**Hand-over after the customer visit: screw locking station for phone housings**

The customer builds phone-housing lines. He needs an automatic multi-axis screw locking station, double-sided and with its own tray feeder, as one cell of each line. He expects 20 a year. It is a mid-priced machine: cost counts, but stoppages cost him more.

**The work**
- A plastic frame with its circuit board comes in trays. Twelve M2 screws (heads 4 mm) hold the board, nine from above and three from below, at up to 0.25 N m. The closest on one side stand 26 mm apart.
- The screws are then checked, and the frame is snapped into a back cover with up to 90 N. Bad frames must not be closed.
- The closed housing is 145 x 72 x 8 mm. Allow 0.3 kg.
- One operator lays in the back covers by hand. A helper brings full trays and takes away empty ones.

**Targets**
- One closed housing every 8 s on average.
- At least 200 frames per filling; a full stack weighs up to 30 kg.
- Floor space 2.8 x 2.0 m, height 2.7 m, mass 1,200 kg.
- It must pass 1.4 m wide doorways, in sections if need be.
- Nobody may reach moving parts while they run. The line's own guards close the cell's front and the rear hand-over.

**Site**
- Indoors, up to 40 °C. The boards are sensitive to static.
- 230 V single phase, 16 A, 3 kW; air at 5 to 6 bar.

**Fixed interfaces**
- The neighbouring cell bolts to both front corners: three M6 threads each, 50 mm apart, centred 553 mm above the floor.
- The line takes each housing turned over, from a surface 825 mm above the floor, centred 290 mm behind the cell's base.

The designer's answer:

**What 8 seconds and twelve screws ask for**

With 0.6 s for moving the work on, 7.4 s remain. One travelling screwdriver would have 7.4 / 12 = 0.6 s to fetch, place and drive each screw. All twelve are therefore driven at once.

**Decisions**

1. **Six steps on a dial.** The steps are load and unload, prove empty, lay in the cover, screw, gauge, and close. Six nest pairs in a row, each 204 mm wide, need over 1.2 m plus a return run. A 750 mm dial needs neither. Nest radius is 260 mm: the inner corner of a nest base lies at atan(102/178) = 29.8°, just inside its 30° half-sector.

2. **Frame and cover travel side by side.** The cover hides the lower screws, so it goes on last. Nest A carries the frame and nest B the cover. The nests are to be static-dissipative acetal, with 0.3 mm play and a 1.5 mm lead-in. A screw head standing in the camera opening refuses work turned round.

3. **A roller-cam indexer turns the dial.** Disc and nests have about 1.6 kg m²; cam and rotor add about 0.7 through the 20:1. A smooth 60° step in 0.6 s peaks at 2π x 1.05 / 0.6² = 18 rad/s², so 42 N m. A 750 W servo through 20:1 gives 40 N m rated and 120 peak. The cam does not lock itself, so the servo has a brake.

4. **Heads above and below the same nest.** Turning the frame over would need a seventh station. The lower head hangs under the table and works through windows in table, dial and nest. A steel anvil 0.2 mm under the dial backs it up if it bends under the push; a shim sets that gap.

5. **Motors wider than the screws.** The servos are 40 mm square, but three bits stand only 26 mm apart. Their outer motors move out by 16 mm, to 42 mm pitch, and drive through double universal joints 120 mm long, at atan(16/120) = 7.6°. Each servo gives 0.32 N m.

6. **The frame must not lift.** Three lower bits push up with 3 x 24 = 72 N on seated screws, and with up to 3 x 32.75 = 98 N at the end of their holders' travel. Two rubber pads, squeezed 1 mm at 55 N/mm, hold down with 110 N. Four springs (4 x 27 = 108 N at full stroke) and the nose plate's weight supply it.

7. **Closing and leaving.** An air-driven transfer lifts good frames from A into the cover in B. Its slide gives 113 N at 5 bar and 135 N at 6; 230 mm out, that is up to 31 N m on a guide good for 40. A linear stage with two heads carries the housing out through the rear. One paddle turns it over and a second lowers it to 825 mm.

8. **A stack that rises to the loader.** Trays hold ten frames and stack at 18 mm. The lowest frames can rise 447 mm to nest height, so 25 trays fit: 250 frames. A braked servo and a 20 x 10 ball screw lift the fork.

9. **Frames cross at nest height.** A gantry over the 1,980 mm guard would add about four 0.95 m lifts per round trip, nearly 4 s at 1 m/s. Instead a belt axis runs in the feeder's top bay and reaches under the guard's short door. Its travel is 1,117 mm for the 1,107 needed. A swing of 90° either way serves both tray rows. Frames lie loosely in their pockets, so each first drops into a centring nest with a 7 mm funnel.

10. **One stiff datum, two units.** A 20 mm steel table on a welded 80 x 80 x 6 tube base carries dial and heads. The feeder is a separate aluminium profile frame on castors, because a single unit of 2.5 x 1.8 m would not pass the doorway.

11. **Hands near the dial.** The operator's light curtain stands 110 mm from the dial's rim. A hand at 2 m/s covers that in 55 ms, long before a 0.6 s step ends. The dial therefore turns only while two start buttons are held.

**What the main axes need and have**

| Axis | Needs | Has |
|---|---|---|
| Upper head | 9 x 32.75 + 108 = 403 N | 980 N |
| Lower head | 98 + 108 + about 100 weight = 306 N | 880 N |
| Elevator | about 52 kg, 510 N | 1,350 N |
| Loader traverse | 5.2 kg x 5 m/s² + 20 = 46 N | 80 N |
| Loader swing | about 0.3 N m | 2.7 N m |
| Cups of loader and unloader, each | 0.3 x (9.8 + 10) = 6 N | 4 x 113 mm² x 0.06 = 27 N |
| Unloader traverses | about 2 kg x 5 m/s² = 10 N | 100 N each |

**Making 20 a year**

- No casting or injection moulds: the volume would not repay them.
- Dial, columns, head plates and stands: 6061, milled from plate. Rail seats are milled with the column, so the first rail seats against a machined flank.
- Base: S235 tube, sawn and welded. Table: laser-cut, drilled and tapped.
- Sheet doors and covers: DC01, laser-cut and bent with open corners.
- Guard and feeder frames: 6063 profile, sawn, with M8 screws into tapped cores.
- Panes: acrylic, laser-cut; fixed panes have tongues routed to 7.5 mm for 8.2 mm slots.
- Spindles, noses and rods: turned.
- Trays: antistatic PS, thermoformed with 7° draft. At 25 a stack, 20 machines need 500 a year, which repays a simple tool.
- Bought: indexer, servos, drives, rails, cylinders, ball screw, belt axis, linear stage, jaw heads, bowl feeder and safety devices.

**Cables and hoses**

- One bowl and a twelve-way escapement blow screws through 4.3 mm bore hoses, bent no tighter than R100.
- The upper head's cables and hoses rise through an 85 mm hole beside the column. Energy chains serve unloader, elevator and loader.
- Ionisers on a fixed post through the hollow indexer blow over the nests.
- The dial unit's drives sit behind a key-locked base door, cooled by a 100 m³/h fan. At an estimated 255 W, the air warms by 255 / (0.33 x 100) = 8 K.

**Order of assembly**

1. Weld and coat the base; fit feet, air set, screw feeder and control plate.
2. At a trial fitting before table and columns are coated, align both columns and ream their dowel holes through both pieces. Then build up the table on trestles: indexer, dial, nests and both heads.
3. Lower the table onto the base; add the small stations.
4. Fit guard walls and unloader, then panes, roof and doors.
5. Build the feeder, roll it in sideways, dock it, and connect power, data, safety and air.

For service, the front right base door opens fully for filling the bowl. The guard's short door opens only 10° and the rear right base door 17°, or not at all once the gap has its sheets, until the feeder is rolled away.

**Check against the brief**

The further guards and probes and the closing shim called for below aren't in the model that follows yet; they hold up its release.

- **8 s per housing:** to be tested; the estimate is 6 s, plus the operator's reach into the nest, because a broken light curtain stops the machine. A tray change adds 2 x 333 / 150 = 4.4 s of elevator travel every ten frames.
- **200 frames:** met, 250, if a frame weighs no more than about 0.09 kg: 250 x 0.09 + 25 trays x 0.3 = 30 kg. The helper must lift an empty tray off the blades after every ten frames, so every 80 s; whether he can is still to be asked of the buyer.
- **30 kg stack:** met for lifting force. The fork's tip sags an estimated 1 to 1.7 mm, so the last tray rises 3 mm over its clamp blades.
- **0.25 N m:** met by rating, 0.32; scatter to be tested.
- **90 N closing:** missed by the sum. The slide gives 113 N at 5 bar, but the transfer's 44 x 12 mm arm then bends 113 x 198³ / (3 x 69,000 x 6,336) = 0.7 mm. The closing pads are set to squeeze only 1 mm and share it with the arm, so the last of the snap gets 1 / (1/(2 x 55) + 0.67/113) = 67 N. A shim must set cups and pads 2 mm lower, for 3 mm in all: the slide's whole 113 N then takes up 113 / 67 = 1.7 mm and leaves 1.3 mm for the give of guide and stand, which is to be measured.
- **Screws checked, bad frames kept open:** partly missed. The probes gauge only four of the twelve screws; the other eight have only their servos' torque and angle to be judged by. The transfer leaves a frame found bad in A. The gauge station must get a probe for every screw: five more above, and three below through a new window in the table, where the room is to be checked.
- **0.3 kg housing:** met at the unloader's cups; the paddles' vacuum hand-over is to be tested. Their shock absorbers take 0.039 J for an estimated 0.029.
- **Size:** met, 2.49 x 1.78 x 2.38 m of the 2.8 x 2.0 x 2.7 allowed.
- **Mass:** estimated at 930 of 1,200 kg; to be weighed.
- **Doorway:** met, 1.23 of 1.4 m for the dial unit.
- **No reach to moving parts:** missed. The operator's top light beam is 340 mm above the table and the rail 470, which leaves a 130 mm strip to close. The gap between the units is also open below the upper docking plate, and at the rear for 47 mm above it. The feeder's light curtains leave openings too: above and below the beams at the drawer, and over its top from behind and from both ends. A clear strip under the rail, sheets across the gap, screens behind and at both ends of the feeder's top, longer light-curtain bars at the drawer and a sheet below its runners, where the trolley's rollers would break the beams, must close these; how high the screens must stand, so that nobody reaches over them, is to be worked out. Only the dial waits for the buttons, so fixed screens must also part the load nest from the stations beside it; the upper head overhangs that nest's inner corner, so the room left for laying in a cover is to be tried.
- **40 °C:** to be tested; about 48 to 51 °C at the dial unit's drives, where 55 is a usual limit. The feeder's cabinet has no fan; the heat of its drives is to be worked out before release, and a fan added if they would pass that limit.
- **Static:** ionisers, antistatic trays and nests of static-dissipative acetal, because plain acetal insulates. The nests' screws lead the charge into the dial, and its own screws lead it on through the turret to the indexer and the earthed table, so the dial's threads and screw seats must be masked when it is anodised. The model still names plain acetal and no masking; both must be put right before release. To be tested, with the resistance across the turret's bearing.
- **230 V, 16 A, 3 kW and air:** supply matched; peak draw to be tested.
- **Line interfaces:** met, M6 threads at 553 mm and hand-over at 825 mm, 290 mm behind the base.
- **Cost:** not costed; parts and assembly must be priced before release.
- **Stoppages:** not shown; how often screws jam or parts are dropped must be counted in a long run.

Two margins are thin. The nose springs have an estimated fatigue safety of 1.23, so they are a spare part. The loader passes its neighbours by 7 to 10 mm, so its places must be taught with care.

design.py (build123d, millimetres) builds the pieces and their assembly, and ends with product, the parts list, where each made piece names the folder of its shop programs. Its other words: bodies: what moves as one, the first standing still; joins: how the copies of a body hold; joints: a tree, each at 0 in the pose drawn; stops: copies that meet at the end of a range; loops: pins that close a linkage; couples: gears, screws, belts and cables; followers: pushed along until they touch; springs: their two ends; cables: drawn only; order: each copy with the way it comes from, and how far; show: about six seconds of the product at work; slings: cloth or cord fast to two bodies; carries: the load of its use; yearly: how many are made in a year; spec: the ratings, loads, sizes and flows of such a product; drives: what moves each axis; tools: tool points with their payload; tolerances: datums, sizes and fits that matter, by piece. Part 1 of 8:

FILE: design.py
"""Rotary-table, double-sided, multi-spindle screw locking station with its tray feeder.

Sizes come first, then features, pieces, the layout in its order of assembly, and the product.
"""

import math
from collections import defaultdict, namedtuple
from contextlib import contextmanager
from itertools import count
from types import SimpleNamespace

from build123d import *


class Extent:
    """The room that a plate takes at its station: (from, to) along x, y and z, or one number for a centred width."""

    def __init__(self, *spans):
        self.spans = [tuple(sorted(s)) if isinstance(s, tuple) else (-s / 2, s / 2) for s in spans]
        self.x, self.y, self.z = self.spans
        self.l, self.w, self.h = (b - a for a, b in self.spans)
        self.cx, self.cy, self.cz = self.centre = tuple((a + b) / 2 for a, b in self.spans)

    def shifted(self, *by):
        return Extent(*((a + d, b + d) for (a, b), d in zip(self.spans, by)))

    def side(self, sign):
        return Extent(self.x, (sign * self.y[0], sign * self.y[1]), self.z)


def grid(a=0, b=0, centre=(0, 0)):
    """One, two or four spots at the pitches a and b."""
    return [(centre[0] + u, centre[1] + v) for u in sorted({-a / 2, a / 2}) for v in sorted({-b / 2, b / 2})]


def ring(d, number, start=0):
    """Spots on a bolt circle."""
    angles = [math.radians(start + 360 * k / number) for k in range(number)]
    return [(d / 2 * math.cos(a), d / 2 * math.sin(a)) for a in angles]


def around(middle, width):
    return (middle - width / 2, middle + width / 2)


# ---------------------------------------------------------------- Sizes: standards
RIGHT, LEFT, BACK, FRONT, UP, DOWN = (1, 0, 0), (-1, 0, 0), (0, 1, 0), (0, -1, 0), (0, 0, 1), (0, 0, -1)
SIDES = (-1, 1)
CUT = Mode.SUBTRACT
PITCH = {3: 0.5, 4: 0.7, 5: 0.8, 6: 1, 8: 1.25, 10: 1.5, 12: 1.75, 15: 1, 16: 2, 20: 1.5}
TAP_DRILL = {3: 2.5, 4: 3.3, 5: 4.2, 6: 5, 8: 6.8, 10: 8.5, 12: 10.2, 16: 14, 20: 18.5}
CLEARANCE = {3: 3.4, 4: 4.5, 5: 5.5, 6: 6.6, 8: 9, 10: 11}  # ISO 273 medium
COUNTERBORE = {3: 6.5, 4: 8, 5: 10, 6: 11, 8: 14, 10: 18}
CAP_HEAD = {3: 5.5, 4: 7, 5: 8.5, 6: 10, 8: 13, 10: 16}  # ISO 4762
BUTTON_HEAD = {3: 5.7, 4: 7.6, 5: 9.5, 6: 10.5, 8: 14}  # ISO 7380
HEX_KEY = {3: 2.5, 4: 3, 5: 4, 6: 5, 8: 6, 10: 8}
SCREW_STANDARD = {"Cap": "ISO4762", "Button": "ISO7380", "Flat": "ISO10642"}
SCREW_LENGTHS = (6, 8, 10, 12, 16, 20, 25, 30, 35, 40, 45, 50, 55, 60, 70, 80, 90, 100)
ALUMINIUM, EXTRUSION, STEEL, SHEET = "aluminium 6061-T6", "aluminium 6063-T6", "mild steel S235", "steel DC01"
ACRYLIC, ACETAL = "acrylic", "acetal (POM)"
BRIGHT, GROUND, BLACKENED, BLACK = "aluminium", "steel", "blackened steel", "black plastic"
FRAME_GREY, PANEL_GREY, DECK_GREY, CREAM = "#9093ac paint", "#aea2b0 paint", "#d6d6d6 paint", "#b3b088 paint"
SLATE, VIOLET, CYAN, MOTOR_GREY = "#77758f anodised aluminium", "#8f8ff5 anodised aluminium", "#7fe3ea paint", "#3c3a42 paint"


# ---------------------------------------------------------------- Sizes: welded base
BASE_L, BASE_W, TABLE_Z, TABLE_T = 1100, 1350, 980, 20
TUBE, TUBE_WALL, TUBE_R = 80, 6, 9  # EN 10210; the wall takes an M6 thread
CASTOR_H, CASTOR_HOLES, CASTOR_OFFSET, FOOT_OFFSET = 90, 48, 41, 30  # a wheel swivels 4 clear of its foot
FOOT_PLATE, FOOT_PLATE_T, PAD_T = 150, 15, 20
LEG_X, LEG_Y = (BASE_L - TUBE) / 2, (BASE_W - TUBE) / 2
LEG_Z = (CASTOR_H + FOOT_PLATE_T, TABLE_Z - TABLE_T - PAD_T)
BAY_X, BAY_Y, BAY_Z = BASE_L / 2 - TUBE, BASE_W / 2 - TUBE, (LEG_Z[0] + TUBE, LEG_Z[1] - TUBE)
MIDDLE_RAIL_X, FLOOR_Z = -30, (172, 174)
LEFT_FLOOR = Extent((-BAY_X, MIDDLE_RAIL_X - TUBE / 2), 2 * BAY_Y, FLOOR_Z)
RIGHT_FLOOR = Extent((MIDDLE_RAIL_X + TUBE / 2, BAY_X), 2 * BAY_Y, FLOOR_Z)
REAR_PANEL = Extent(2 * BAY_X, (664, 665.5), BAY_Z)
SIDE_PANEL = Extent((539, 540.5), (397, BAY_Y), BAY_Z)
INLET_SPOTS, INLET_D = [(12, z) for z in (-260, -190, -120)] + grid(50, 50, (12, -40)), 32  # mains, air and the feeder's five links
DOOR_T, DOOR_DEPTH, DOOR_GAP, PIVOT_IN, PIVOT_DEEP, PIVOT_GAP, PIVOT_L = 1.2, 24, 4, 16, 13, 5, 8
BASE_DOOR_H = BAY_Z[1] - BAY_Z[0] - 2 * DOOR_GAP
RIGHT_DOOR_W, LEFT_DOOR_W = 487, 588  # the front right door swings past the feeder, for filling the bowl
LATCH, LATCH_CUT, LATCH_IN = (38, 100), (30, 88), 70
CAM_L, CAM_Z, CAM_PLAY, KEEPER_T = 66, (-37.5, -34.5), 0.5, 10  # a key latch's cam, from the door's face
DOCK_ANGLE, DOCK_ANGLE_T, DOCK_ANGLE_L, DOCK_ANGLE_Z = 45, 6, 150, 553
DOCK_ANGLE_SCREWS = [(28, z) for z in (-50, 0, 50)]
DOCK_BLOCK = Extent((-570, -BASE_L / 2), (-672, -648), (190, 325))
DOCK_BLOCK_RISE = 610
STEP_L, STEP_H, STEP_W, STEP_TAB = 208, 130, 66, 22
AIR_PANEL = Extent((-65, -60), (-595, 105), (190, 605))
AIR_HOLES, AIR_HOLE_D = grid(87, 0, (-245, -118)), 72
PANEL_ANGLE, PANEL_ANGLE_T = 40, 4
PANEL_POST = Extent((-80, -65), (-595, -575), AIR_PANEL.z)
BRACE_L, BRACE_SLOPE = 460, 29
AIR_STAND, AIR_SET_Z = Extent((LEFT_FLOOR.x[1] - 10, LEFT_FLOOR.x[1]), (-45, 25), (FLOOR_Z[1], 400)), 385
AIR_SET_Y, AIR_PITCH = -410, 155  # the regulator, and from it to the mist filter
SUPPLY_PLATE = Extent((244, 466), (-615, -200), (195, 205))
SUPPLY_PAD = Extent((250, 290), (-645, -597), (BAY_Z[0], SUPPLY_PLATE.z[0]))
SUPPLY_PAD_PITCH = 137
SUPPLY_BAR = Extent((250, 460), (-235, -205), (FLOOR_Z[1], SUPPLY_PLATE.z[0]))
SHUTTLE_PLATE = Extent((244, 444), (-598, -470), (420, 432))
SHUTTLE_POSTS = grid(172, 98, SHUTTLE_PLATE.centre)
BOWL_AT, BOWL_TRACK = (355, -335), 138.4  # its track ends 0.6 before the escapement
BOWL_CONTROLLER = Extent(70, (-118, -68), (20, 110))  # on the back of the bowl's drive
BUTTON_BAR, BUTTON_BAR_Z, START_Y, BUTTON_HOLE = (80, 620, 50), 920, 225, 22.5  # IEC 60947-5-1 button holes


# ---------------------------------------------------------------- Sizes: controls
# The plate faces the left base doors, which the feeder leaves free.
CONTROL_PLATE = SimpleNamespace(x=-300, y=(10, 590), top=842, t=4, foot=60, ways=[(y, 246) for y in (60, 135, 290, 490)] + [(500, 501)])
# Two walls and a header close the room round it, under the table and behind a key-locked door.
CONTROL_HEADER = Extent((CONTROL_PLATE.x, CONTROL_PLATE.x + 2), (CONTROL_PLATE.y[0] - 2, CONTROL_PLATE.y[1] + 2), (CONTROL_PLATE.top + 5, TABLE_Z - TABLE_T - 2))
CABLE_ENTRY, CABLE_ENTRY_AT = (140, 86), (410, 900)
FAN = SimpleNamespace(side=92, deep=32, bore=88, holes=82.5, y=230)  # on the header, it draws air in by the plate's ways and up past the drives
DOOR_FACE_X = BASE_L / 2 - 3
# Piece: (width, height, depth), and the middles of its copies as (across, height above the floor)
BASE_GEAR = {
    "Main switch": ((70, 90, 75), [(250, 760)]),
    "Contactor": ((45, 80, 90), [(185, 760)]),
    "Power supply": ((60, 125, 115), [(122, 760)]),
    "Safety relay": ((45, 100, 115), [(60, 760)]),
    "Controller": ((200, 90, 80), [(-70, 760)]),
    "Servo drive": ((65, 170, 170), [(252, 550), (177, 550), (102, 550)]),
    "Spindle drive": ((110, 170, 170), [(5, 550), (-112, 550), (-229, 550)]),
    "Terminal strip": ((300, 50, 45), [(135, 315)]),
    "Valve terminal": ((260, 90, 70), [(-155, 315)]),
}
ISOLATOR_AT = BASE_GEAR["Main switch"][1][0]
HANDLE_AT = (BAY_Y - PIVOT_GAP - LEFT_DOOR_W / 2 - sum(CONTROL_PLATE.y) / 2 + ISOLATOR_AT[0], ISOLATOR_AT[1] - sum(BAY_Z) / 2)  # on its door
PLATE_STAYS_Y, STAY_RISE = (24, 576), BAY_Z[1] - CONTROL_PLATE.top - CONTROL_PLATE.t / 2
EAR, LUG_END = (16, 13, 2), (20, 0, 3)  # a unit's mounting ears; where the wire enters a lug
BOARD, BOARD_HOLES, STANDOFF_L = (110, 56, 1.6), grid(100, 46), 12
BASE_BOARD_AT, FEEDER_BOARD_AT = (-230, 760), (-190, 850)
FEEDER_GEAR = {
    "Servo drive": (BASE_GEAR["Servo drive"][0], [(180, 850)]),
    "Safety relay": (BASE_GEAR["Safety relay"][0], [(100, 850)]),
    "Remote station": ((150, 90, 80), [(-20, 850)]),
    "Terminal strip": (BASE_GEAR["Terminal strip"][0], [(40, 560)]),
    "Spindle drive": (BASE_GEAR["Spindle drive"][0], [(278, 850)]),
}


# ---------------------------------------------------------------- Sizes: table, indexer, dial and nests
# At a station x runs outward from the dial's axis, y along the way the nests travel, and z up from the table.
DIAL_X, DIAL_D, DIAL_Z, STATIONS = -50, 750, (11, 26), 6
DIAL_T, STEP = DIAL_Z[1] - DIAL_Z[0], 360 // STATIONS
NEST_R, NEST_A, NEST_B = 260, -60, 60
SCREW_STATION, GAUGE_STATION, TRANSFER_STATION, UNLOAD_STATION, CHECK_STATION, LOAD_STATION = 240, 300, 0, 60, 120, 180
HOSE_HOLE, CABLE_HOLE, REAR_HOLE = (85, (-187, -493)), (45, (465, -202)), (85, (-199, 500))
TABLE_BORE, TABLE_WINDOW, DIAL_WINDOW = 170, (130, 80), (112, 60)
RING_W, RING_T = 24, 10
PLUG_R, PLUG_D, PLUG_HOLE = 134, 67, 60
INDEXER = Extent((-115, 160), 230, (-130, 0))  # roller-cam table, hung under the table plate
INDEXER_RATIO, INDEXER_BOLTS, CAM_AT, TURRET_D, SPIGOT_D, DIAL_BOLTS = 20, 190, (100, -70), 160, 70, 130
BELL_L, DIAL_SHIM_T, DIAL_SCREWS = 75, 2, ring(DIAL_BOLTS, 6, 30)
SERVO_80 = SimpleNamespace(flange=80, pilot=70, circle=90, shaft=19, shaft_l=35, length=160, sockets=(88, 138))  # 750 W frame
SERVO_40 = SimpleNamespace(flange=40, pilot=30, circle=46, shaft=8, shaft_l=25, length=144, sockets=(124,))  # 100 W frame, one cable
DIAL_RATING = (40, 120, 300)  # 2.39 and 7.1 N m x 20 x 0.85; degrees a second
CENTRE_POST_D, CENTRE_POST_TOP = 30, 95
NEST_BASE, NEST_BLOCK, NEST_POCKET = (172, 84, 12), (160, 82, 22), 6
NEST_PLAY, NEST_LEAD, FINGER_SLOT = 0.3, 1.5, 36
HOUSING, COVER_T, COVER_H = (145, 72, 8), 1, 3  # closed: the frame's spigot is snapped into the cover's rim
FRAME_T, NEST_RIM = HOUSING[2] - COVER_T, (HOUSING[0] + NEST_PLAY, HOUSING[1] + NEST_PLAY, 9)
HOUSING_Z = DIAL_Z[1] + NEST_BASE[2] + NEST_BLOCK[2] - NEST_POCKET
NEST_KEY, CAMERA_D = (-53, 16), 11  # a screw head stands in the camera's opening, and refuses work that is turned round
NEST_SCREWS, NEST_DOWELS, DOWEL_D, DOWEL_L = [(-64, -22), (64, 22)], [(-65, 22), (65, -22)], 6, 30
DOWEL_TIGHT, DOWEL_FREE = 5.98, 6.02  # reamed, for ISO 2338 m6
DRIVE_SLOT = (DOWEL_D + 2, DOWEL_D + 0.06)  # radial, so that the turret's dowel only clocks the dial, and the spigot centres it
SCREW_SEAT, SCREW_RECESS = (4.6, 0.5), (2.2, 1.4)  # across and deep, to the top of an M2 head and to the floor of its recess
UPPER_BITS = [(x, y) for x in (-63, -21, 21, 63) for y in (-26, 26)] + [(63, 0)]
LOWER_BITS = [(-42, 0), (0, 0), (42, 0)]
ANVIL = Extent((290, 340), 24, (0, DIAL_Z[0] - 0.2))
CABLE_HANGER, HANGERS_AT = (132, 104), [(-90, 410, 90), (272, 250, 0), (272, -100, 0)]
NOZZLE_AIMS = (-4, 20, 125)


def station(angle, nest=0):
    """The datum of a station, on the line through one of its nests."""
    return Pos(DIAL_X, 0, TABLE_Z) * Rot(0, 0, angle) * Pos(0, nest, 0)


# ---------------------------------------------------------------- Sizes: screwing heads
HEAD_STROKE, NOSE_STROKE, HEAD_W = 100, 50, 176
COLUMN_FOOT, JACK_GAP = Extent((434, 546), 190, (20, 40)), 2
COLUMN_SHIM = Extent((COLUMN_FOOT.x[0], COLUMN_FOOT.x[1] + JACK_GAP), COLUMN_FOOT.w + 2 * JACK_GAP, (0, COLUMN_FOOT.z[0]))
FOOT_DOWELS, SHIM_DOWELS = grid(0, 160, (496, 0)), [(462, -40), (518, 40)]
FOOT_BOLTS = grid(56, 160, (500, 0))
COLUMN = Extent((COLUMN_FOOT.x[0], 456), 170, (COLUMN_FOOT.z[1], 735))
COLUMN_RIB = Extent((COLUMN.x[1], 544), (47, 62), COLUMN.z)
RIB_HOLE = (32, (-17, -32))
COLUMN_CAP = Extent((372, 472), 124, (COLUMN.z[1], 750))
JACK_BLOCK, JACK_SCREW_L = (50, 10, 34), 20
RAIL_X = COLUMN.x[0] + 2  # the floor of the milled seats that line the rails up
RAIL_Y, RAIL_W, RAIL_H, RAIL_PITCH, RAIL_FROM = 32, 20, 17.5, 60, 145  # 20 mm profile rail, M5
UPPER_RAIL_L, LOWER_RAIL_L = 580, 400
RAIL_PLAY = 0.4  # in a seat's width: the first rail is pushed against its outer flank, and the second set parallel to it
BLOCK, BLOCK_HOLES = (77, 44, 30), (36, 32)
CARRIAGE_X = (391, RAIL_X - BLOCK[2])
HEAD_BACK = Extent(CARRIAGE_X, HEAD_W, (440, 652))
SPINDLE_PLATE = Extent((170, CARRIAGE_X[0]), HEAD_W, (440, 455))
MIDDLE_PLATE = Extent(SPINDLE_PLATE.x, HEAD_W, (640, 652))
HEAD_SIDE = Extent(SPINDLE_PLATE.x, (78, HEAD_W / 2), (SPINDLE_PLATE.z[1], MIDDLE_PLATE.z[0]))
MOTOR_PLATE = Extent((170, 366), HEAD_W, (710, 722))
HEAD_POSTS = grid(168, 110, (268, 0))
LIFT_BLOCK = Extent((CARRIAGE_X[0], 417), 80, (652, 667))
NOSE_PLATE = Extent((174, CARRIAGE_X[0]), 160, (178, 193))
NOSE_BACK = Extent(CARRIAGE_X, 160, (178, 290))
NOSE_RIB = Extent((336, CARRIAGE_X[1]), (NOSE_PLATE.y[1], 88), (178, 270))
NOSE_NUT_H, HOSE_GUIDE_H, FEED_SOCKET = 6, 40, (26, 0, 62)  # the hose's socket, from the jaws' tip
NOSE_BLOCK_Z, UPPER_BLOCKS_Z, LOWER_BLOCKS_Z = 238, (492, 600), (398, 492)
STOP_BLOCK = Extent((386, COLUMN.x[0]), 36, (97, 115))
BUFFER_H = NOSE_BACK.z[0] - NOSE_STROKE - STOP_BLOCK.z[1]
RODS, ROD_D, BUSH_D, BUSH_TOP, COLLAR_Z = grid(183, 138, (276.5, 0)), 8, 12, 280, 365
NOSE_SPRING = SimpleNamespace(wire=1, outer=12, coils=24, free=121)  # shot-peened; 11.5 N as fitted, 27 N at full stroke
CYLINDER, CYLINDER_L, CYLINDER_X, CYLINDER_BOLTS, ROD_OUT, FLOATER_L = 65, 145, 405, 46.5, 50, 33  # ISO 21287, bore 50
HEAD_RATING, PULL_RATING, SPINDLE_RATING = (980, 1170, 250), (880, 1050, 250), (0.32, 0.95, 6000)  # at 5 and 6 bar
SPLAY = 16  # the outer motors of the row of three stand so much wider than their bits
CROSS_Z, YOKE_EYE, BEARING_688, BEARING_FLANGE = (492, 612), 5.75, (8, 16, 5), (18, 1.1)
BEARING_SEAT, SPINDLE_SEAT = BEARING_688[1] - 0.01, BEARING_688[0] - 0.02  # bearing F688: pressed in N7, slid on f6 with retaining compound
HOLDER_Z, BIT_TIP, NOSE_TIP, JAW_L = (333, 420), 155, 113, 46  # the jaws stop 2 from the frame; a seated screw pushes its bit back 4.6, against 24 N
HOLDER_TRAVEL, HOLDER_SPRING = 15, (24, 69)  # the spring's ends, from the holder's tip
RUBBER_PAD, HOLD_DOWNS, HOLD_DOWN_SQUEEZE = (15, 14), grid(42), 1
HOLD_DOWN_L = NOSE_PLATE.z[0] - NOSE_STROKE - RUBBER_PAD[1] + HOLD_DOWN_SQUEEZE - HOUSING_Z - FRAME_T
LOWER_ZERO, LOWER_EXTRA = 95, 20  # the lower head is the upper one turned over, with longer noses
LOWER_FOOT = COLUMN_FOOT.shifted(0, 0, LOWER_ZERO + TABLE_T - COLUMN_SHIM.h)
LOWER_COLUMN = Extent(COLUMN.x, COLUMN.w, (LOWER_FOOT.z[1], 555))
LOWER_RIB = Extent(COLUMN_RIB.x, COLUMN_RIB.y, (LOWER_FOOT.z[1], 440))
LOWER_BACK = Extent(CARRIAGE_X, HEAD_W, (360, 530))
LOWER_MOTOR_PLATE, LOWER_POSTS = Extent(MOTOR_PLATE.x, 104, (497, 509)), grid(168, 76, MOTOR_PLATE.centre)
CYLINDER_SEAT = Extent((220, 340), (100, 170), (LOWER_FOOT.z[0], LOWER_FOOT.z[0] + 12))
PULL_LUG = Extent((250, 310), (58, 155), (SPINDLE_PLATE.z[1], 470))


def motor_spot(bit):
    """Where the motor of an upper bit stands, from the nest's middle."""
    x, y = bit
    return (x, y + math.copysign(SPLAY, y)) if (x, 0) in UPPER_BITS and y else bit


def feed_turn(bit):
    """The way in which an upper jaw head's feed branch points; all hoses leave toward +y, those of the far row between the spindles."""
    x, y = bit
    return 90 if y > 0 else 0 if y and (x, 0) in UPPER_BITS else 36


def on_plate(room, spots):
    """Spots round the nest's middle, as seen from the middle of a plate."""
    return [(NEST_R + x - room.cx, y) for x, y in spots]


# ---------------------------------------------------------------- Sizes: small stations
SLIDE_W, SLIDE_T, SLIDE_TOP, SLIDE_L, SLIDE_END, SLIDE_STROKE = 60, 22, 32, 110, 10, 50  # slide table; the long arms tilt it with up to 30 N m
SLIDE_RATING, TWIN_RATING, TRANSFER_RATING = (113, 135, 300), (79, 94, 300), (157, 188, 300)  # at 5 and 6 bar
TWIN_W, TWIN_T, TWIN_END, TWIN_DEAD, SHORT_STROKE, LONG_STROKE = 42, 16, 8, 45, 30, 125  # twin-rod cylinders
CUP_PLATE, CUP_H, CUPS = (150, 80, 8), 15, grid(84, 52)
CUP_SQUEEZE, CUP_BARB, NIPPLE_L = 1, 16, 10
CUP_TIP = HOUSING_Z + FRAME_T + SLIDE_STROKE - CUP_SQUEEZE
CLOSING_PADS = grid(120)  # they land on the frame as it meets the cover, 1 before the end of the transfer's stroke
CATCH_RISER = Extent((382, 424), (104, 256), (0, 60))
CATCH_Y, CATCH_TRAY, CATCH_AT, CATCH_COVER = 88, (182, 86, 18), (278, 124), (52, 150, 82)
GAUGE_FOOT = Extent((425, 477), 84, (0, 10))
GAUGE_UPRIGHT = Extent((425, 437), 80, (10, 195))
GAUGE_RIB = Extent((437, 474), 10, GAUGE_UPRIGHT.z)
GAUGE_CARRIER = Extent((385, GAUGE_UPRIGHT.x[0] - SLIDE_TOP), 96, (130, 195))
GAUGE_ARM = Extent((215, GAUGE_CARRIER.x[0]), (40, 48), GAUGE_CARRIER.z)
GAUGE_BAR = Extent(around(NEST_R - 21, 16), 2 * GAUGE_ARM.y[0], (181, 193))
GAUGE_BAR_PITCH, PROBE_L, PROBE_TRAVEL, GAUGE_STROKE = 84, 92, 5, 30  # four probes land on screw heads, with 1.5 of overtravel
PRESS_FOOT = Extent((472, 562), 90, (0, 12))
PRESS_BOLTS = grid(0, 60, (535, 0))
PRESS_UPRIGHT = Extent((483, 498), 70, (12, 310))
PRESS_RIB = Extent((498, 558), 12, PRESS_UPRIGHT.z)
PRESS_CARRIER = Extent((439, PRESS_UPRIGHT.x[0] - SLIDE_TOP), 60, (185, 305))
PRESS_ARM = Extent((215, PRESS_CARRIER.x[0]), 40, (206, 286))
PRESS_ARM_CAP = Extent((200, PRESS_ARM.x[0]), 44, PRESS_ARM.z)
CHECK_FOOT = Extent((410, 510), (-10, 95), (0, 12))
CHECK_UPRIGHT = Extent((430, 490), (36, 48), (12, 238))
CHECK_RIB = Extent((CHECK_UPRIGHT.y[1], 93), 10, CHECK_UPRIGHT.z)
CHECK_ARM = Extent((235, 490), (24, CHECK_UPRIGHT.y[0]), (140, 238))
CHECK_STROKE = 34  # its cups draw vacuum only on a housing that has stayed behind
LOCK_BASE = Extent((385, 470), 46, (0, DIAL_Z[1]))
LOCK_TIP = 370
TRANSFER_FOOT = Extent((505, 572), 70, (0, 12))
TRANSFER_UPRIGHT = Extent((530, 572), 12, (12, 305))
TRANSFER_LEGS_Y = (-128, 144)
TRANSFER_BEAM = Extent((518, 530), (-190, 176), (197, 292))
TRANSFER_LUG = Extent((478, 530), (-202, TRANSFER_BEAM.y[0]), (232, 278))
TRANSFER_CARRIAGE = Extent((490, 502), (-90, 30), (171, 287))
TRANSFER_ARM = Extent((222, 486), around(NEST_A, 44), around(CUP_TIP + CUP_H + CUP_PLATE[2] + 6, 12))
MINI_RAIL, MINI_BLOCK, MINI_HOLES, MINI_PITCH = (230, 15, 10), (42, 32, 16), (20, 25), 40  # 15 mm miniature guide, M3
TRANSFER_RAILS_Z = (222, 268)
TRANSFER_STOP, STOP_SCREW_OUT = Extent((488, TRANSFER_BEAM.x[0]), 20, (TRANSFER_BEAM.z[0], 213)), 6
TONGUE_L, TONGUE_T, TONGUE_R = 20, 8, 7  # of a transfer stop: it and the lock nut stay on the screw's 22 of thread

# ---------------------------------------------------------------- Sizes: unloader, from the middle of the table's top
PICK_X, PICK_Y, _ = (round(v, 1) for v in (station(UNLOAD_STATION, NEST_B) * Pos(NEST_R, 0)).position)
PADDLE_Y = 965
RELAY_Y = (PICK_Y + PADDLE_Y) / 2
STAGE = Extent((-65, -25), (165, 1055), (205, 265))
STAGE_RATING, PADDLE_RATING, PADDLE_LIFT_RATING = (100, 250, 500), (0.9, 1.1, 360), (157, 188, 300)
BEAM = Extent((-80, STAGE.x[0]), (330, 1030), (195, STAGE.z[1]))
BEAM_POST_AT, BEAM_FOOT = (-100, 560), Extent((-150, -70), (505, 615), (0, 12))
BEAM_GUSSET = Extent((BEAM.x[0], -72), around(BEAM_POST_AT[1], 220), (125, BEAM.z[0]))
HANGER = Extent((STAGE.x[0], PICK_X - 34), 80, (180, 190))
HANGER_FACE = Extent((HANGER.x[1], PICK_X - 24), 80, (137, 240))
PICK_SLIDE_Z, PICK_STROKE = 123, 35
PICK_SETTING = PICK_SLIDE_Z - SLIDE_END - CUP_PLATE[2] - CUP_H + CUP_SQUEEZE - HOUSING_Z - HOUSING[2]  # of the stroke adjusters, for this housing
PAD_TOP, PADDLE_PAD, PADDLE_RISE, PADDLE_STROKE, PADDLE_PITCH = 80, (146, 76, 6), 30, 165, 235
PAD_PORTS, PAD_SEAL, PAD_RECESS = grid(80) + grid(), (14, 2.5), 2  # a housing squeezes the O-rings by 20 %
PAD_GROOVE, NIPPLE_WAY = (14.4, 20.8), 11  # the rings are stretched by 3 % onto the groove's inner wall
PADDLE_PORTS = {"upper": PAD_PORTS[:2], "lower": PAD_PORTS[2:]}  # turned over, the housing lies across the lower pad
RELAY_POST = Extent(around(PICK_X, 40), around(RELAY_Y, 40), (0, 48))
FLIP_CAP = Extent((-140, BEAM.x[1]), around(PADDLE_Y, 100), (BEAM.z[1], 275))
FLIP_SPINE = Extent((-140, -125), around(PADDLE_Y, 90), (-215, BEAM.z[1]))
LIFT_T, LIFT_ENDS, LIFT_SLIDER = 40, ((-215, -195), (80, 150)), (-190, -95)
UPPER_ADAPTER = Extent((-84, -77), FLIP_SPINE.y, (23, 146))
LOWER_ADAPTER = Extent((-85, -77), FLIP_SPINE.y, (-212, -145))
ROTARY = (92, 50, 37, 47)  # length, width, body height, table height
PADDLE_HUB = Extent((UPPER_ADAPTER.x[1] + ROTARY[3], -18), around(PADDLE_Y, 60), (-22, 16))
PADDLE = Extent((PADDLE_HUB.x[0], 95), FLIP_SPINE.y, (16, PADDLE_RISE - PADDLE_PAD[2]))
CARRIER_T, CARRIER_W, CARRIER_WALL, CARRIER_PIN, CHAIN_END = 15, 45, 1.5, 5, (30, 7)  # energy chains; an end bracket's length and back
PICK_CARRIER = SimpleNamespace(x=(-90, HANGER.x[1] - 6), crown=175, ends=(700, 365), z=289)  # on its side, it glides on beam and stage


# ---------------------------------------------------------------- Sizes: profiles, framed doors and guard
PROFILE, SLOT, SLOT_LIP, SLOT_DEPTH, CORE_D = 40, 8.2, 4.3, 12.2, 6.8  # 40 series, slot 8
END_SCREW, CORE_THREAD, ACCESS_D, CHAMBER = 20, 25, 7, 12
DOOR_BAR_W, DOOR_BAR_T, DOOR_PORT, DOOR_GROOVE, PANE_T = 30, 20, 16.5, 22, 5
DOOR_EDGE = PROFILE / 2 + 2  # from the slot that carries the hinges
HINGE_AXIS, HINGE_T, HINGE_L, HINGE_HOLES = 16, 6, 60, 36
PULL, PULL_CUT, PULL_IN, SWITCH_REACH = (64, 96), (42, 74), 92, 590
STRIKE = Extent(24, (-40, -25), (17, PROFILE - DOOR_BAR_T))
SWITCH_GAP = 3  # the guard's doors hang so much lower, for the feet of their switches
SWITCH_FOOT = Extent(56, (-DOOR_EDGE + 0.5, SWITCH_GAP - PROFILE / 2), (-20, 28))
Door = namedtuple("Door", "rail stile width height hinges")
TALL_DOOR = Door("Tall door rail", "Tall door stile", 541, 951, 722)
SHORT_DOOR = Door("Short door rail", "Short door stile", 722, 580, 370)
REAR_DOOR = Door("Rear door rail", "Guard door stile", 507, 443, 322)
SIDE_DOOR = Door("Side door rail", "Guard door stile", 632, 443, 322)
GUARD_H, GUARD_MID, WINDOW_X = 1000, 490, 175
POST_X, POST_Y = (BASE_L - PROFILE) / 2, (BASE_W - PROFILE) / 2
GUARD_X, GUARD_Y = BASE_L - 2 * PROFILE, BASE_W - 2 * PROFILE
WINDOW_H = GUARD_MID - 1.5 * PROFILE
FIXED_T, PANE_GRIP, SILL_BOLTS = 8, 11.7, (-420, 80, 420)
PANE_REBATE = 0.5  # acrylic sheet comes up to 0.35 too thick, so the tongues are routed to fit the slots
ROOF_PANE = (GUARD_X, (GUARD_Y - PROFILE) / 2)
FIXED_PANE = ((GUARD_X - PROFILE) / 2 - WINDOW_X, WINDOW_H)
ROOF_Z = GUARD_H - (PROFILE - FIXED_T) / 2
TOWER_AT, TOWER_D, TOWER_POLE, TOWER_TIER, TOWER_BOLTS = (-456, -430), 60, 186, 72, 70
HOOD, HOOD_AT, HOOD_T, HOOD_RIM = (205, 120, 138), (27, -510), 1.5, 14
SCREEN_BOX, SCREEN_BOX_AT = (338, 280, 93), (-6, -50)
SCREEN_BOX_WAY = (100, -20)  # for the cable
DISPLAY_BOX, DISPLAY_RISE = (285, 94, 95), 189
SCREEN, SCREEN_CUT = (204, 150), (192, 138)  # 7 inch touchscreen
CURTAIN, CURTAIN_L = 30, 330
KICK_PLATE = (24, 720, 65)


# ---------------------------------------------------------------- Sizes: tray feeder
FEEDER = Extent((680, 1850), (-95, 675), (110, 1415))
FEEDER_X = (FEEDER.x[0] + 2 * PROFILE, FEEDER.x[1] - 2 * PROFILE)  # between its posts
FEEDER_Y = (FEEDER.y[0] + PROFILE, FEEDER.y[1] - PROFILE)
LONG_L, END_L = FEEDER_X[1] - FEEDER_X[0], FEEDER_Y[1] - FEEDER_Y[0]
FEEDER_LEVELS = {"low": 150, "mid": 1085, "top": 1375}
LOW_BAY, TOP_BAY = (190, 1045), (1125, 1335)
INNER_RAILS_Y, SLEEPERS_X, BEARERS_Y = (18, 538), (970, 1390), (50, 506)
FEEDER_PLATE, FEEDER_PLATE_T = 180, 20
FLAP_DOOR = Door("Flap rail", "Flap stile", 686, 206, 136)
HATCH_DOOR = Door("Hatch rail", "Flap stile", 502, 206, 136)
SERVICE_DOOR = Door("Service door rail", "Service door stile", 422, 851, 620)
CABINET_DOOR = (338, LOW_BAY[1] - LOW_BAY[0] - 2 * DOOR_GAP)
CABINET = Extent((1580, 1805), FEEDER_Y, (LOW_BAY[0] + 2, LOW_BAY[1] - 2))
CABINET_LID = Extent((CABINET.x[0], 1765), (FEEDER_Y[0] + 1, FEEDER_Y[1] - 1), (CABINET.z[1], CABINET.z[1] + 1.5))
KEEPER_POST_L = FEEDER.x[1] - PROFILE / 2 + PIVOT_DEEP - DOOR_DEPTH - KEEPER_T - CABINET.x[0] - 2
DECK_Z = (FEEDER.z[1], FEEDER.z[1] + 2)
FRONT_DECK = Extent((FEEDER.x[0], CABINET.x[0]), (FEEDER.y[0], 7), DECK_Z)
REAR_DECK = Extent(FRONT_DECK.x, (549, FEEDER.y[1]), DECK_Z)
END_DECK = Extent((CABINET.x[0] + 0.5, FEEDER.x[1]), FEEDER.y, DECK_Z)
CABINET_WAYS, LID_WAYS = [(-290, 330), (290, -330), (290, -275)], grid(0, 400)  # for cables
FEEDER_TOWER_AT, DECK_HOLES = (1736, INNER_RAILS_Y[0]), [(1795, 70), (1795, 405)]
PANEL_BUTTONS = {-375: "Stop button", -265: "Green button", -162: "Green button", 162: "Red button", 265: "Green button"}
TRAY, TRAY_AT, TRAY_T, TRAY_RIM = (530, 390, 25), (1080, 238), 1, 10
TRAY_POCKET, TRAY_BOSS, TRAY_PITCH, TRAY_DRAFT, TRAY_BREAK, FINGER_GAP = (80, 154, 14), 6, (97, 174), 7, 2.2, 22
LOW_TRAY_Z, TOP_TRAY_Z, CLAMP_STROKE = 570, 1350, 20
STACK_PITCH, TRAY_FOOT = 18, 7  # every other tray is turned round, and its feet stand on the ledges of the one below, 4 clear of the work
TRAY_CORNER, CONE_PIN, CONE_HOLE = 20, (12, 5, 14), 12.5  # the pins are 12 across for 5 of their 14
FORK_PINS = grid(430, 280, TRAY_AT)[::3]
TRAY_PINS = grid(*(size - 2 * (TRAY_RIM + TRAY_CORNER) + 17 for size in TRAY[:2]), TRAY_AT)  # 0.4 inside the lowest tray's corners
PALLET = Extent(around(TRAY_AT[0], TRAY[0] - 6), around(TRAY_AT[1], 364), (LOW_TRAY_Z - 12, LOW_TRAY_Z))  # passes between the blades
PALLET_BAR = Extent(around(TRAY_AT[0], 470), around(TRAY_AT[1], 40), (LOW_TRAY_Z, LOW_TRAY_Z + TRAY[2] - TRAY_POCKET[2] - TRAY_T))
BED = Extent((788, 1570), (30, 526), (270, 280))
SCREW_AT, GUIDE_SPREAD, GUIDE_D, BUSHING_L, SCREW_LEAD = (1475, 278), 274, 25, 165, 10
ANVIL_WAY = 24  # through the bed, to back the floating bearing's inner ring while the screw is pressed in
OVERTRAVEL = 3  # the last tray rises so far over the blades, so that they pass under its rim at the fork's sagging tip
ELEVATOR_RANGE, ELEVATOR_RATING = (-40, TOP_TRAY_Z - LOW_TRAY_Z + OVERTRAVEL), (1350, 4000, 150)  # 2.39 and 7.1 N m on a lead of 10
CROWN = Extent((1357, 1578), (8, 548), (FEEDER.z[1], 1430))
MOTOR_CHEEK = Extent(around(SCREW_AT[0], 84), (SCREW_AT[1] - 62, SCREW_AT[1] - 47), (CROWN.z[1], 1516))
MOTOR_SEAT = Extent(MOTOR_CHEEK.x, around(SCREW_AT[1], 124), (MOTOR_CHEEK.z[1], 1528))
MOTOR_COVER = Extent((MOTOR_SEAT.x[1], MOTOR_SEAT.x[1] + 1.5), MOTOR_SEAT.y, (CROWN.z[1] + 1, MOTOR_SEAT.z[1]))
FORK = Extent((820, 1530), (60, 490), (PALLET.z[0] - 15, PALLET.z[0]))
FORK_RIB = Extent((900, FORK.x[1]), (470, 485), (FORK.z[0] - 100, FORK.z[0]))
RUNNER = (76, 457, 19)  # heavy-duty slide, 18 inch
DRAWER_PLATE = Extent(around(TRAY_AT[0], 330), around(TRAY_AT[1], 350), around(BED.z[1] + RUNNER[2] + 5, 10))
STACK_POSTS, STACK_POST, STACK_POST_Z = grid(270, 296, TRAY_AT), 25, (DRAWER_PLATE.z[1], FORK.z[0])
DRAWER_FRONT = Extent((875, 1400), (20, 30), (402, 484))
DRAWER_TRAVEL = 350
LOCK_STAND = Extent((795, 805), (BED.y[0], 200), (BED.z[1], 490))
BEARER_BRACKET = (80, 70)
FORK_CARRIER = SimpleNamespace(x=(1408, 1508), y=21, crown=300, ends=(520, 790))
CLAMP_CARRIER = SimpleNamespace(x=(1445, 1545), y=-30, crown=720, ends=(1100, 860))
TOW_DROP, TOW_SCREWS, CARRIER_BRACKET_SCREWS = FORK.z[0] - FORK_CARRIER.ends[0] + CHAIN_END[0], grid(0, 24, (-18, 70)), grid(0, PROFILE, (-20, 0))
END_GUIDES_Y, SIDE_GUIDE_X, GUIDE_DROP = (153, 411), 1250, 60
GUIDE_PLAY, GUIDE_KNEE, GUIDE_FLARE, CROWN_GUIDE_W = 1, 75, (12, 22), 60  # at the tray's ends the guides pass its rim and flare out below
CROWN_GUIDE_X = TRAY_AT[0] + TRAY[0] / 2 + GUIDE_PLAY
CLAMP_SEAT = Extent(148, (-96, -2), (TOP_TRAY_Z + MINI_BLOCK[2], FEEDER.z[1] - PROFILE))  # from the tray's rim
REAR_CLAMP_SEAT = Extent(CLAMP_SEAT.x, (-120, -2), CLAMP_SEAT.z)
BLADE_T, BLADE_RAIL_L, BLADE_RAILS_X = 5, 70, around(0, 116)
BLADE_FENCE, FENCES_X = Extent(40, (-16.2, -0.2), (TOP_TRAY_Z, TOP_TRAY_Z + 4)), around(0, 340)
ROLLER_PLATE = Extent(around(TRAY_AT[0], 136), (-127, -115), (95, 290))
ROLLER_SCREWS = grid(74, PROFILE, (TRAY_AT[0], FEEDER_LEVELS["low"]))
ROLLER_SPACER = Extent(around(TRAY_AT[0], 150), (ROLLER_PLATE.y[1], FEEDER.y[0]), (85, 190))
TROLLEY_STOP = Extent(around(TRAY_AT[0], 44), (-150, ROLLER_PLATE.y[1] - 1), (87, ROLLER_PLATE.z[0]))
HEIGHT_SENSOR_Z, SENSOR_BRACKET_H, STACK_SENSOR_H = 815, 60, 150
DOCK_H, DOCK_T, DOCK_LEVELS = 76, 6, (148, 897)
GAP_COVER = Extent((512, 718), (FEEDER.y[1], FEEDER.y[1] + 1.5), (TABLE_Z + 2, FEEDER.z[1]))
GAP_SCREWS = [(x, z) for x in (POST_X, FEEDER.x[0] + PROFILE / 2) for pitch in (260, 360) for z in around(GAP_COVER.cz, pitch)]
TOP_CURTAIN_Y, SENSOR_Y, FRONT_CURTAIN_Z = 75, 408, 492
CURTAIN_POST, SENSOR_POST = (30, 310, 8), (36, 265, 6)
SENSOR_SHEET, SENSOR_SCREWS, STACK_SENSOR_SCREWS = 3, grid(20, 0, (0, 25)), grid(20, 40, (0, 91))


# ---------------------------------------------------------------- Sizes: tray loader
# x and y count from the swing's axis, parked beside the elevator's way on the trays' middle line; z counts from the table's top.
LOADER_AT = (FEEDER.x[0] + PROFILE / 2, TRAY_AT[1], TABLE_Z)
SWING_REACH = (-TRAY_PITCH[1] / 2, 65)  # to the frame's middle: a quarter turn either way brings it over a row of pockets, and 60 degrees over nest A
OVER_NEST = round((station(UNLOAD_STATION, NEST_A) * Pos(NEST_R - SWING_REACH[0], -SWING_REACH[1])).position.X - LOADER_AT[0], 1)
OVER_CENTRING, OVER_LAST_POCKET = -190, TRAY_AT[0] + 2 * TRAY_PITCH[0] + SWING_REACH[1] - LOADER_AT[0]
LOADER_STROKE, LOADER_SPARE = 20, 5  # the lift's stroke; the traverse's spare travel at each end, for teaching
PICK_RISE = TABLE_Z + HOUSING_Z - (LOW_TRAY_Z + TRAY[2] - TRAY_POCKET[2] + TRAY_BOSS)  # the lowest tray's frames then lie level with the nests
LOADER_RATING, SWING_RATING = (80, 235, 1000), (2.7, 8, 360)  # behind their gears
AXIS_BRACKET = Extent(70, (FEEDER_Y[1] - LOADER_AT[1] - 20, FEEDER_Y[1] - LOADER_AT[1]), (40, 225))
AXIS_BRACKETS_X = [PROFILE / 2 + 360 * k for k in range(3)]
LOADER_AXIS = Extent((-440, 920), (AXIS_BRACKET.y[0] - 60, AXIS_BRACKET.y[0]), (AXIS_BRACKET.z[1] - 60, AXIS_BRACKET.z[1]))
AXIS_ENDS, AXIS_MOTOR_L = (40, 75), 150  # its idler and drive ends; the geared servo stands on the latter
LOADER_SLIDER = Extent((76, 196), (LOADER_AXIS.y[0] - 15, LOADER_AXIS.y[0] - 0.1), around(LOADER_AXIS.cz, 80))
LOADER_ARM = Extent((72, 72 + PRESS_UPRIGHT.l), (-SLIDE_W / 2, LOADER_SLIDER.y[0] - PRESS_FOOT.h), (197, 287))  # it stands on a foot like that of the press
SWING_PLATE = Extent((-35, LOADER_ARM.x[0] - 2), 70, (160, 172))
SWING_GEAR = SimpleNamespace(flange=60, flange_t=8, pilot=50, circle=70, output=40, length=120, socket=100)  # 60 frame, with an output flange
FLAT_CUP_H, FLAT_CUP_BARB, CUP_TONGUE_T = 8, 14, 8  # so low that the tongue passes between the nests and the cups of the press
CUP_TONGUE_Z = HOUSING_Z + FRAME_T + LOADER_STROKE - CUP_SQUEEZE + FLAT_CUP_H
TONGUE_CUPS = [(SWING_REACH[0] + x, SWING_REACH[1] + y) for x, y in CUPS]
TONGUE_POSTS, SWING_FACE_Z = ring(22, 3, 30), CUP_TONGUE_Z + CUP_TONGUE_T + MOTOR_PLATE.z[0] - MIDDLE_PLATE.z[1]  # it hangs on three posts like those of the head

# The chain stands upright on the axis, on the same brackets as the feeder's two; its crown and ends count toward -x.
LOADER_CARRIER = SimpleNamespace(x=around(LOADER_AXIS.z[1] + 55, 100), y=LOADER_AXIS.y[1] - 23, crown=-515, ends=(-200, TOW_DROP - LOADER_ARM.x[0]))
CENTRING_BLOCK, CENTRING_POCKET, CENTRING_LEAD = (170, 97, 22), 10, 7  # its funnel takes up the frames' play in the tray
CENTRING_Z, CENTRING_POSTS = HOUSING_Z + CENTRING_POCKET - CENTRING_BLOCK[2], grid(70, 40)
# A clear hood closes the gap between guard and feeder where the loader crosses it; it counts from the floor.
GAP_HOOD = Extent((BASE_L / 2 + 5, FEEDER.x[0] + PROFILE), (FEEDER_Y[0], FEEDER.y[1] - 2), (DOCK_LEVELS[1] + DOCK_H / 2 + 5, TOP_BAY[1]))
GAP_WAYS, GAP_WAY_D = [(665, 40), (665, 630)], 14  # for the leads of the top curtain and sensor


# ---------------------------------------------------------------- Sizes: cables and hoses
MAINS_D, MOTOR_D, LEAD_D, SENSOR_D, BUNDLE_D = 12, 7, 5, 4, 8
HOSE_D, HOSE_BORE, HOSE_BEND = 6.5, 4.3, 100  # blow-feed hose for M2 heads of 4.0, and its least radius
BEND, LANE = 3.5, 6  # a bend's radius in diameters; the pitch of cables that lie side by side
TRUNK_Z, TABLE_RUN_Z, ROOF_RUN_Z, FEEDER_RUN_Z = 875, TABLE_Z + 6, TABLE_Z + 950, 1140
TRUNK_X, TRUNK_Y, WAY_Z = 274, 392, FLOOR_Z[1] + CONTROL_PLATE.ways[0][1]  # the trunk passes behind the indexer, and forward on its right
ALONGSIDE = (3.5, -5, 7)  # from a bundle to the vacuum hose that is tied to it
PADDLE_LOOP = ((-130, -70, 45), (-130, -70, 85), (-130, 0, 85), (-100, 0, 85))  # the slack of a paddle's hose, from its rotary table
TONGUE_LOOP = (((58, 20, 40), FRONT), ((42, 2, 22), LEFT), ((26, 18, 13), BACK), ((5, 39, 12), LEFT))  # the slack of the loader's hose, from its tongue
SUPPLY_PLUG, SIGNAL_PLUG, SENSOR_PLUGS = (-42, 20, 9), (0, 20, 9), [(x, -20, 9) for x in range(-35, 36, 14)]  # on the sensor board
SHEATH, AIR_HOSE, EARTH = "dark grey rubber", "#6f9ed0 plastic", "#7fb020 plastic"


# How far the doors open that meet something other than their own hinge; two open fully only with the feeder wheeled away
DOOR_STOPS = {
    "short door": (10.25, "Front deck-1"),
    "left base door front": (121.3, "Leg-1"), "left base door rear": (121.3, "Leg-2"),
    "right base door front": (121.3, "Leg-3"), "right base door rear": (16.65, "Feeder post-1"),
    "cabinet door front": (111, "Feeder post-3"), "cabinet door rear": (111, "Feeder post-4"),
}


# ---------------------------------------------------------------- Features
# A sketch across z has the coordinates (x, y), across x (y, z), and across y (x, z).
SKETCH_PLANE = {"x": Plane.YZ, "y": Plane.XZ, "z": Plane.XY}


def point(axis, spot, along):
    u, v = spot
    return Vector({"x": (along, u, v), "y": (u, along, v), "z": (u, v, along)}[axis])


def outline(corners):
    """A closed sketch through corners (u, v), or (u, v, radius) where they are rounded."""
    spots, stops = [Vector(*c[:2]) for c in corners], []
    for k, (corner, spot) in enumerate(zip(corners, spots)):
        radius = corner[2] if len(corner) > 2 else 0
        a, b = (spots[k - 1] - spot).normalized(), (spots[(k + 1) % len(spots)] - spot).normalized()
        if radius:
            half = math.acos(a.dot(b)) / 2
            leg, crown = radius / math.tan(half), radius / math.sin(half) - radius
            stops.append((spot + a * leg, spot + (a + b).normalized() * crown, spot + b * leg))
        else:
            stops.append((spot,))
    edges = []
    for stop, following in zip(stops, stops[1:] + stops[:1]):
        if len(stop) == 3:
            edges.append(Edge.make_three_point_arc(*stop))
        if (following[0] - stop[-1]).length > 1e-6:
            edges.append(Edge.make_line(stop[-1], following[0]))
    return Face(Wire(edges))


def extruded(sketch, span, spots=((0, 0),), axis="z", mode=Mode.ADD):
    """Extrudes a sketch at each spot, over a span (from, to) of the axis, or from 0 to a number."""
    start, end = sorted(span if isinstance(span, tuple) else (0, span))
    faces = [Pos(point(axis, spot, start)) * (SKETCH_PLANE[axis] * face) for spot in spots for face in sketch.faces()]
    extrude(faces, end - start, dir=point(axis, (0, 0), 1), mode=mode)


def prism(corners, span, **how):
    extruded(outline(corners), span, **how)


def disc(d, span, spots=((0, 0),), **how):
    with BuildSketch(mode=Mode.PRIVATE) as section:
        Circle(d / 2)
    extruded(section.sketch, span, spots, **how)


def hexagon(flats, span, **how):
    prism(ring(flats / math.cos(math.pi / 6), 6), span, **how)


def pad(length, width, radius, span, spots=((0, 0),), **how):
    """A rectangle with rounded corners, extruded."""
    corners = [(u * length / 2, v * width / 2, radius) for u, v in ((-1, -1), (1, -1), (1, 1), (-1, 1))]
    extruded(outline(corners), span, spots, **how)


def slots(length, width, span, spots, axis):
    """Slotted holes, which let a piece be set on its screws."""
    pad(length, width, min(length, width) / 2, span, spots, axis=axis, mode=CUT)


def block(x, y, z, mode=Mode.ADD):
    room = Extent(x, y, z)
    pad(room.l, room.w, 0, room.z, [(room.cx, room.cy)], mode=mode)


def plate(room):
    """A plate of that size, about its own middle."""
    Box(room.l, room.w, room.h)


def rib(room, tip):
    """A gusset across y, about its own middle: full length at its foot, tip long at its top."""
    x, z = room.l / 2, room.h / 2
    prism([(-x, -z), (x, -z), (x, 6 - z), (tip - x, z), (-x, z)], around(0, room.w), axis="y")


def revolved(corners, mode=Mode.ADD):
    """Revolves corners (radius, z) about z."""
    revolve(Plane.XZ * outline(corners), Axis.Z, mode=mode)


def shaft(start, steps, lead=0.5):
    """A turned piece along z, from steps (diameter, z where it ends), with a lead-in at both ends."""
    corners, z = [], start
    for d, end in steps:
        corners += [(d / 2, z), (d / 2, end)]
        z = end
    first, last = corners[0][0], corners[-1][0]
    revolved([(0, start), (first - lead, start), (first, start + lead), *corners[1:-1], (last, z - lead), (last - lead, z), (0, z)])


def folded(path, thickness, span, axis):
    """Sheet bent along the middle line path, with an inside radius of one thickness."""
    spots = [Vector(*p) for p in path]
    runs = [(b - a).normalized() for a, b in zip(spots, spots[1:])]
    skins = {1: [], -1: []}
    for spot, before, after in zip(spots, runs[:1] + runs, runs + runs[-1:]):
        normal = Vector(0, 0, 1).cross(before + after) / (1 + before.dot(after))
        turn = before.cross(after).Z
        for side, skin in skins.items():
            corner = spot + normal * (side * thickness / 2)
            skin.append((corner.X, corner.Y, 0 if abs(turn) < 1e-6 else thickness * (1 if turn * side > 0 else 2)))
    prism(skins[1] + skins[-1][::-1], span, axis=axis)


def pan(length, width, depth, thickness):
    """A sheet with its face on z = 0 and four flanges toward -z; the corners are relieved and open."""
    relief, mid = 5 * thickness, thickness / 2
    for across, along, axis in ((length, width, "y"), (width, length, "x")):
        edge = across / 2 - mid
        folded([(-edge, -depth), (-edge, -mid), (edge, -mid), (edge, -depth)], thickness, around(0, along - relief), axis)


def screw_holes(piece):
    """Cuts this piece's share of the hole series that the layout sets, so that mating holes stand once."""
    cutters = []
    for hole in HOLES[piece]:
        section = Plane.XZ * outline([(0, hole.section[0][1]), *hole.section] + [(0, hole.section[-1][1])] * bool(hole.section[-1][0]))
        cutters.append(Plane(hole.at, z_dir=hole.along) * Solid.revolve(section, 360, Axis.Z))
    if cutters:
        add(cutters, mode=CUT)


def made(folder, material, finish, **more):
    return {"folder": folder, "material": material, "finish": finish, **more}


def bought(name, finish, grams, **more):
    return {"bought": name, "finish": finish, "grams": grams, **more}


def male(d, start, end):
    """An outside thread along the piece's z."""
    return {"male": True, "d": d, "pitch": PITCH[d], "from": [0, 0, start], "to": [0, 0, end]}


def female(d, start, end):
    return {**male(d, start, end), "male": False}


def cable_bush(hole, sheet=2):
    shaft(-sheet - 3, [(hole, -sheet - 2), (hole + 0.6, -sheet - 0.5), (hole, 0), (hole + 4, 1.5)])
    disc(hole - 3, (-sheet - 3, 1.5), mode=CUT)


def hole_liner(hole, length):
    shaft(-length, [(hole + 0.08, 0), (hole + 4, 1.5)], 0.3)
    disc(hole - 2, (-length, 1.5), mode=CUT)


def square_tube(length):
    pad(TUBE, TUBE, TUBE_R, length)
    pad(TUBE - 2 * TUBE_WALL, TUBE - 2 * TUBE_WALL, TUBE_R - TUBE_WALL, length, mode=CUT)


def angle_bar(leg, wall, length):
    prism([(0, 0), (leg, 0), (leg, wall), (wall, wall), (wall, leg), (0, leg)], around(0, length))


def sheet_door(width, height):
    pan(width, height, DOOR_DEPTH, DOOR_T)
    pad(*LATCH_CUT, 2, -DOOR_T, [(width / 2 - LATCH_IN, 0)], mode=CUT)
    disc(10.3, around(0, height), [(PIVOT_IN - width / 2, -PIVOT_DEEP)], axis="y", mode=CUT)


def snap_tabs(across, panel, width=10):
    """Two sprung barbs, which catch behind a panel of that thickness in a cut-out so wide along x."""
    for side in SIDES:
        edge = across / 2 - 0.1
        corners = [(edge - 1, 0), (edge, 0), (edge, -panel - 0.1), (edge + 0.6, -panel - 0.1), (edge - 0.2, -panel - 4), (edge - 1, -panel - 4)]
        prism([(side * x, z) for x, z in corners], around(0, width), axis="y")


def button_body():
    """A 22 mm button's bezel, and behind a 2 mm panel its barbs and contact block."""
    shaft(0, [(30, 9)], 1)
    disc(BUTTON_HOLE - 0.3, -2)
    disc(17, -38)
    snap_tabs(BUTTON_HOLE - 0.2, 2, 3)


def control_box(size):
    """A unit for a mounting plate, with a row of plug-in terminals above and below its face."""
    width, high, deep = size
    pad(width, high, 2, deep - 14)
    pad(EAR[0], high + 2 * EAR[1], 2, EAR[2])
    pad(width, high - 28, 2, (deep - 14, deep))
    pad(width - 10, 9, 0, (deep - 14, deep - 4), grid(0, high - 13))


def servo_stator(size):
    """Flange on z = 0 and the body above it, with the encoder cover and the sockets."""
    side = size.flange
    pad(side, side, side / 16, size.length)
    disc(size.pilot - 0.04, -2.5)
    pad(side + 2, side + 2, 0, around(0.74 * size.length, 1), mode=CUT)
    pad(side - 2, side - 2, side / 16, around(0.74 * size.length, 1))
    for z in size.sockets:
        block(0.4 * side, (-side / 2 - 5, 0), around(z, 16))
    disc(size.shaft + 0.1, (-2.5, 0.7 * size.length), mode=CUT)
    disc(side / 2 + 0.6, (side / 2, 0.65 * size.length), mode=CUT)


def servo_rotor(size):
    core = (size.flange / 2 + 0.1, 0.65 * size.length - 0.1)
    shaft(-size.shaft_l, [(size.shaft, core[0]), (size.flange / 2, core[1]), (size.shaft, 0.69 * size.length)])


def coupling(d, length, bores):
    """A clamp coupling along z, with the bores of its lower and upper hub."""
    shaft(0, [(d, 0.4 * length), (0.8 * d, 0.6 * length), (d, length)])
    disc(bores[0], length / 2, mode=CUT)
    disc(bores[1], (length / 2, length), mode=CUT)


def workpiece(span):
    pad(*HOUSING[:2], 9, span)
    disc(CAMERA_D, HOUSING[2], [NEST_KEY], mode=CUT)


def guide_rail(length, width=RAIL_W, high=RAIL_H, play=0, mode=Mode.ADD):
    """A profile rail along x, standing on z = 0."""
    flank = [(width / 2, 0), (width / 2, 0.4 * high), (0.36 * width, 0.55 * high), (width / 2, 0.75 * high), (width / 2, high + play)]
    prism([(y + play, z) for y, z in flank] + [(-y - play, z) for y, z in flank[::-1]], length, axis="x", mode=mode)


def column_plate(room, rail_length):
    plate(room)
    seats = [(y, RAIL_FROM + rail_length / 2 - room.cz) for y in (RAIL_PLAY / 2 - RAIL_Y, RAIL_Y)]
    pad(RAIL_W + RAIL_PLAY, rail_length + 14, 6.5, (-room.l / 2, RAIL_X - room.cx), seats, axis="x", mode=CUT)


def spindle_plate(bits):
    half, spots = SPINDLE_PLATE.h / 2, on_plate(SPINDLE_PLATE, bits)
    plate(SPINDLE_PLATE)
    disc(BEARING_SEAT, (-half, half), spots, mode=CUT)
    for side in SIDES:
        disc(BEARING_FLANGE[0] + 0.5, (side * half, side * (half - BEARING_FLANGE[1])), spots, mode=CUT)


def yoke(z, way, axis):
    """A universal joint's fork round the cross at z; its hub lies toward way along z, its pin along the axis."""
    disc(16, (z + way * 8, z + way * 14))
    for side in SIDES:
        pad(8, 14, 2, (side * 4.6, side * 6.9), [(0, z + way * 3)], axis=axis)
    disc(4.1, around(0, 16), [(0, z)], axis=axis, mode=CUT)


def upper_yoke(z):
    yoke(z, 1, "x")
    disc(SPINDLE_SEAT, (z + 14, z + 80))


def lower_yoke(z):
    seat = z + SPINDLE_PLATE.z[1] - CROSS_Z[0]
    yoke(z, -1, "x")
    shaft(seat, [(10, seat + 2), (16, z - 12)])
    disc(8, (seat, seat + 22), mode=CUT)


def middle_shaft(length):
    yoke(0, 1, "y")
    yoke(length, -1, "y")
    shaft(12, [(12, length / 2), (8, length - 12)])


def nose_sleeve(length):
    """Screws into the nose plate along +z and carries a jaw head on its other end."""
    shaft(-length - 10, [(10, -length), (15, 0), (9.4, 3.5), (12, NOSE_PLATE.h + NOSE_NUT_H)])
    disc(4.2, (-length - 10, NOSE_PLATE.h + NOSE_NUT_H), mode=CUT)


def driver_bit(length):
    revolved([(0, -length), (0.4, -length), (2, 4 - length), (2, 0), (0, 0)])


def twin_body(stroke, high=TWIN_T):
    block((-stroke - TWIN_DEAD, 0), TWIN_W, (0, high))
    disc(10, (5 - stroke - TWIN_DEAD, -30), grid(22, 0, (0, TWIN_T / 2)), axis="x", mode=CUT)
    disc(6.1, -30, grid(22, 0, (0, TWIN_T / 2)), axis="x", mode=CUT)
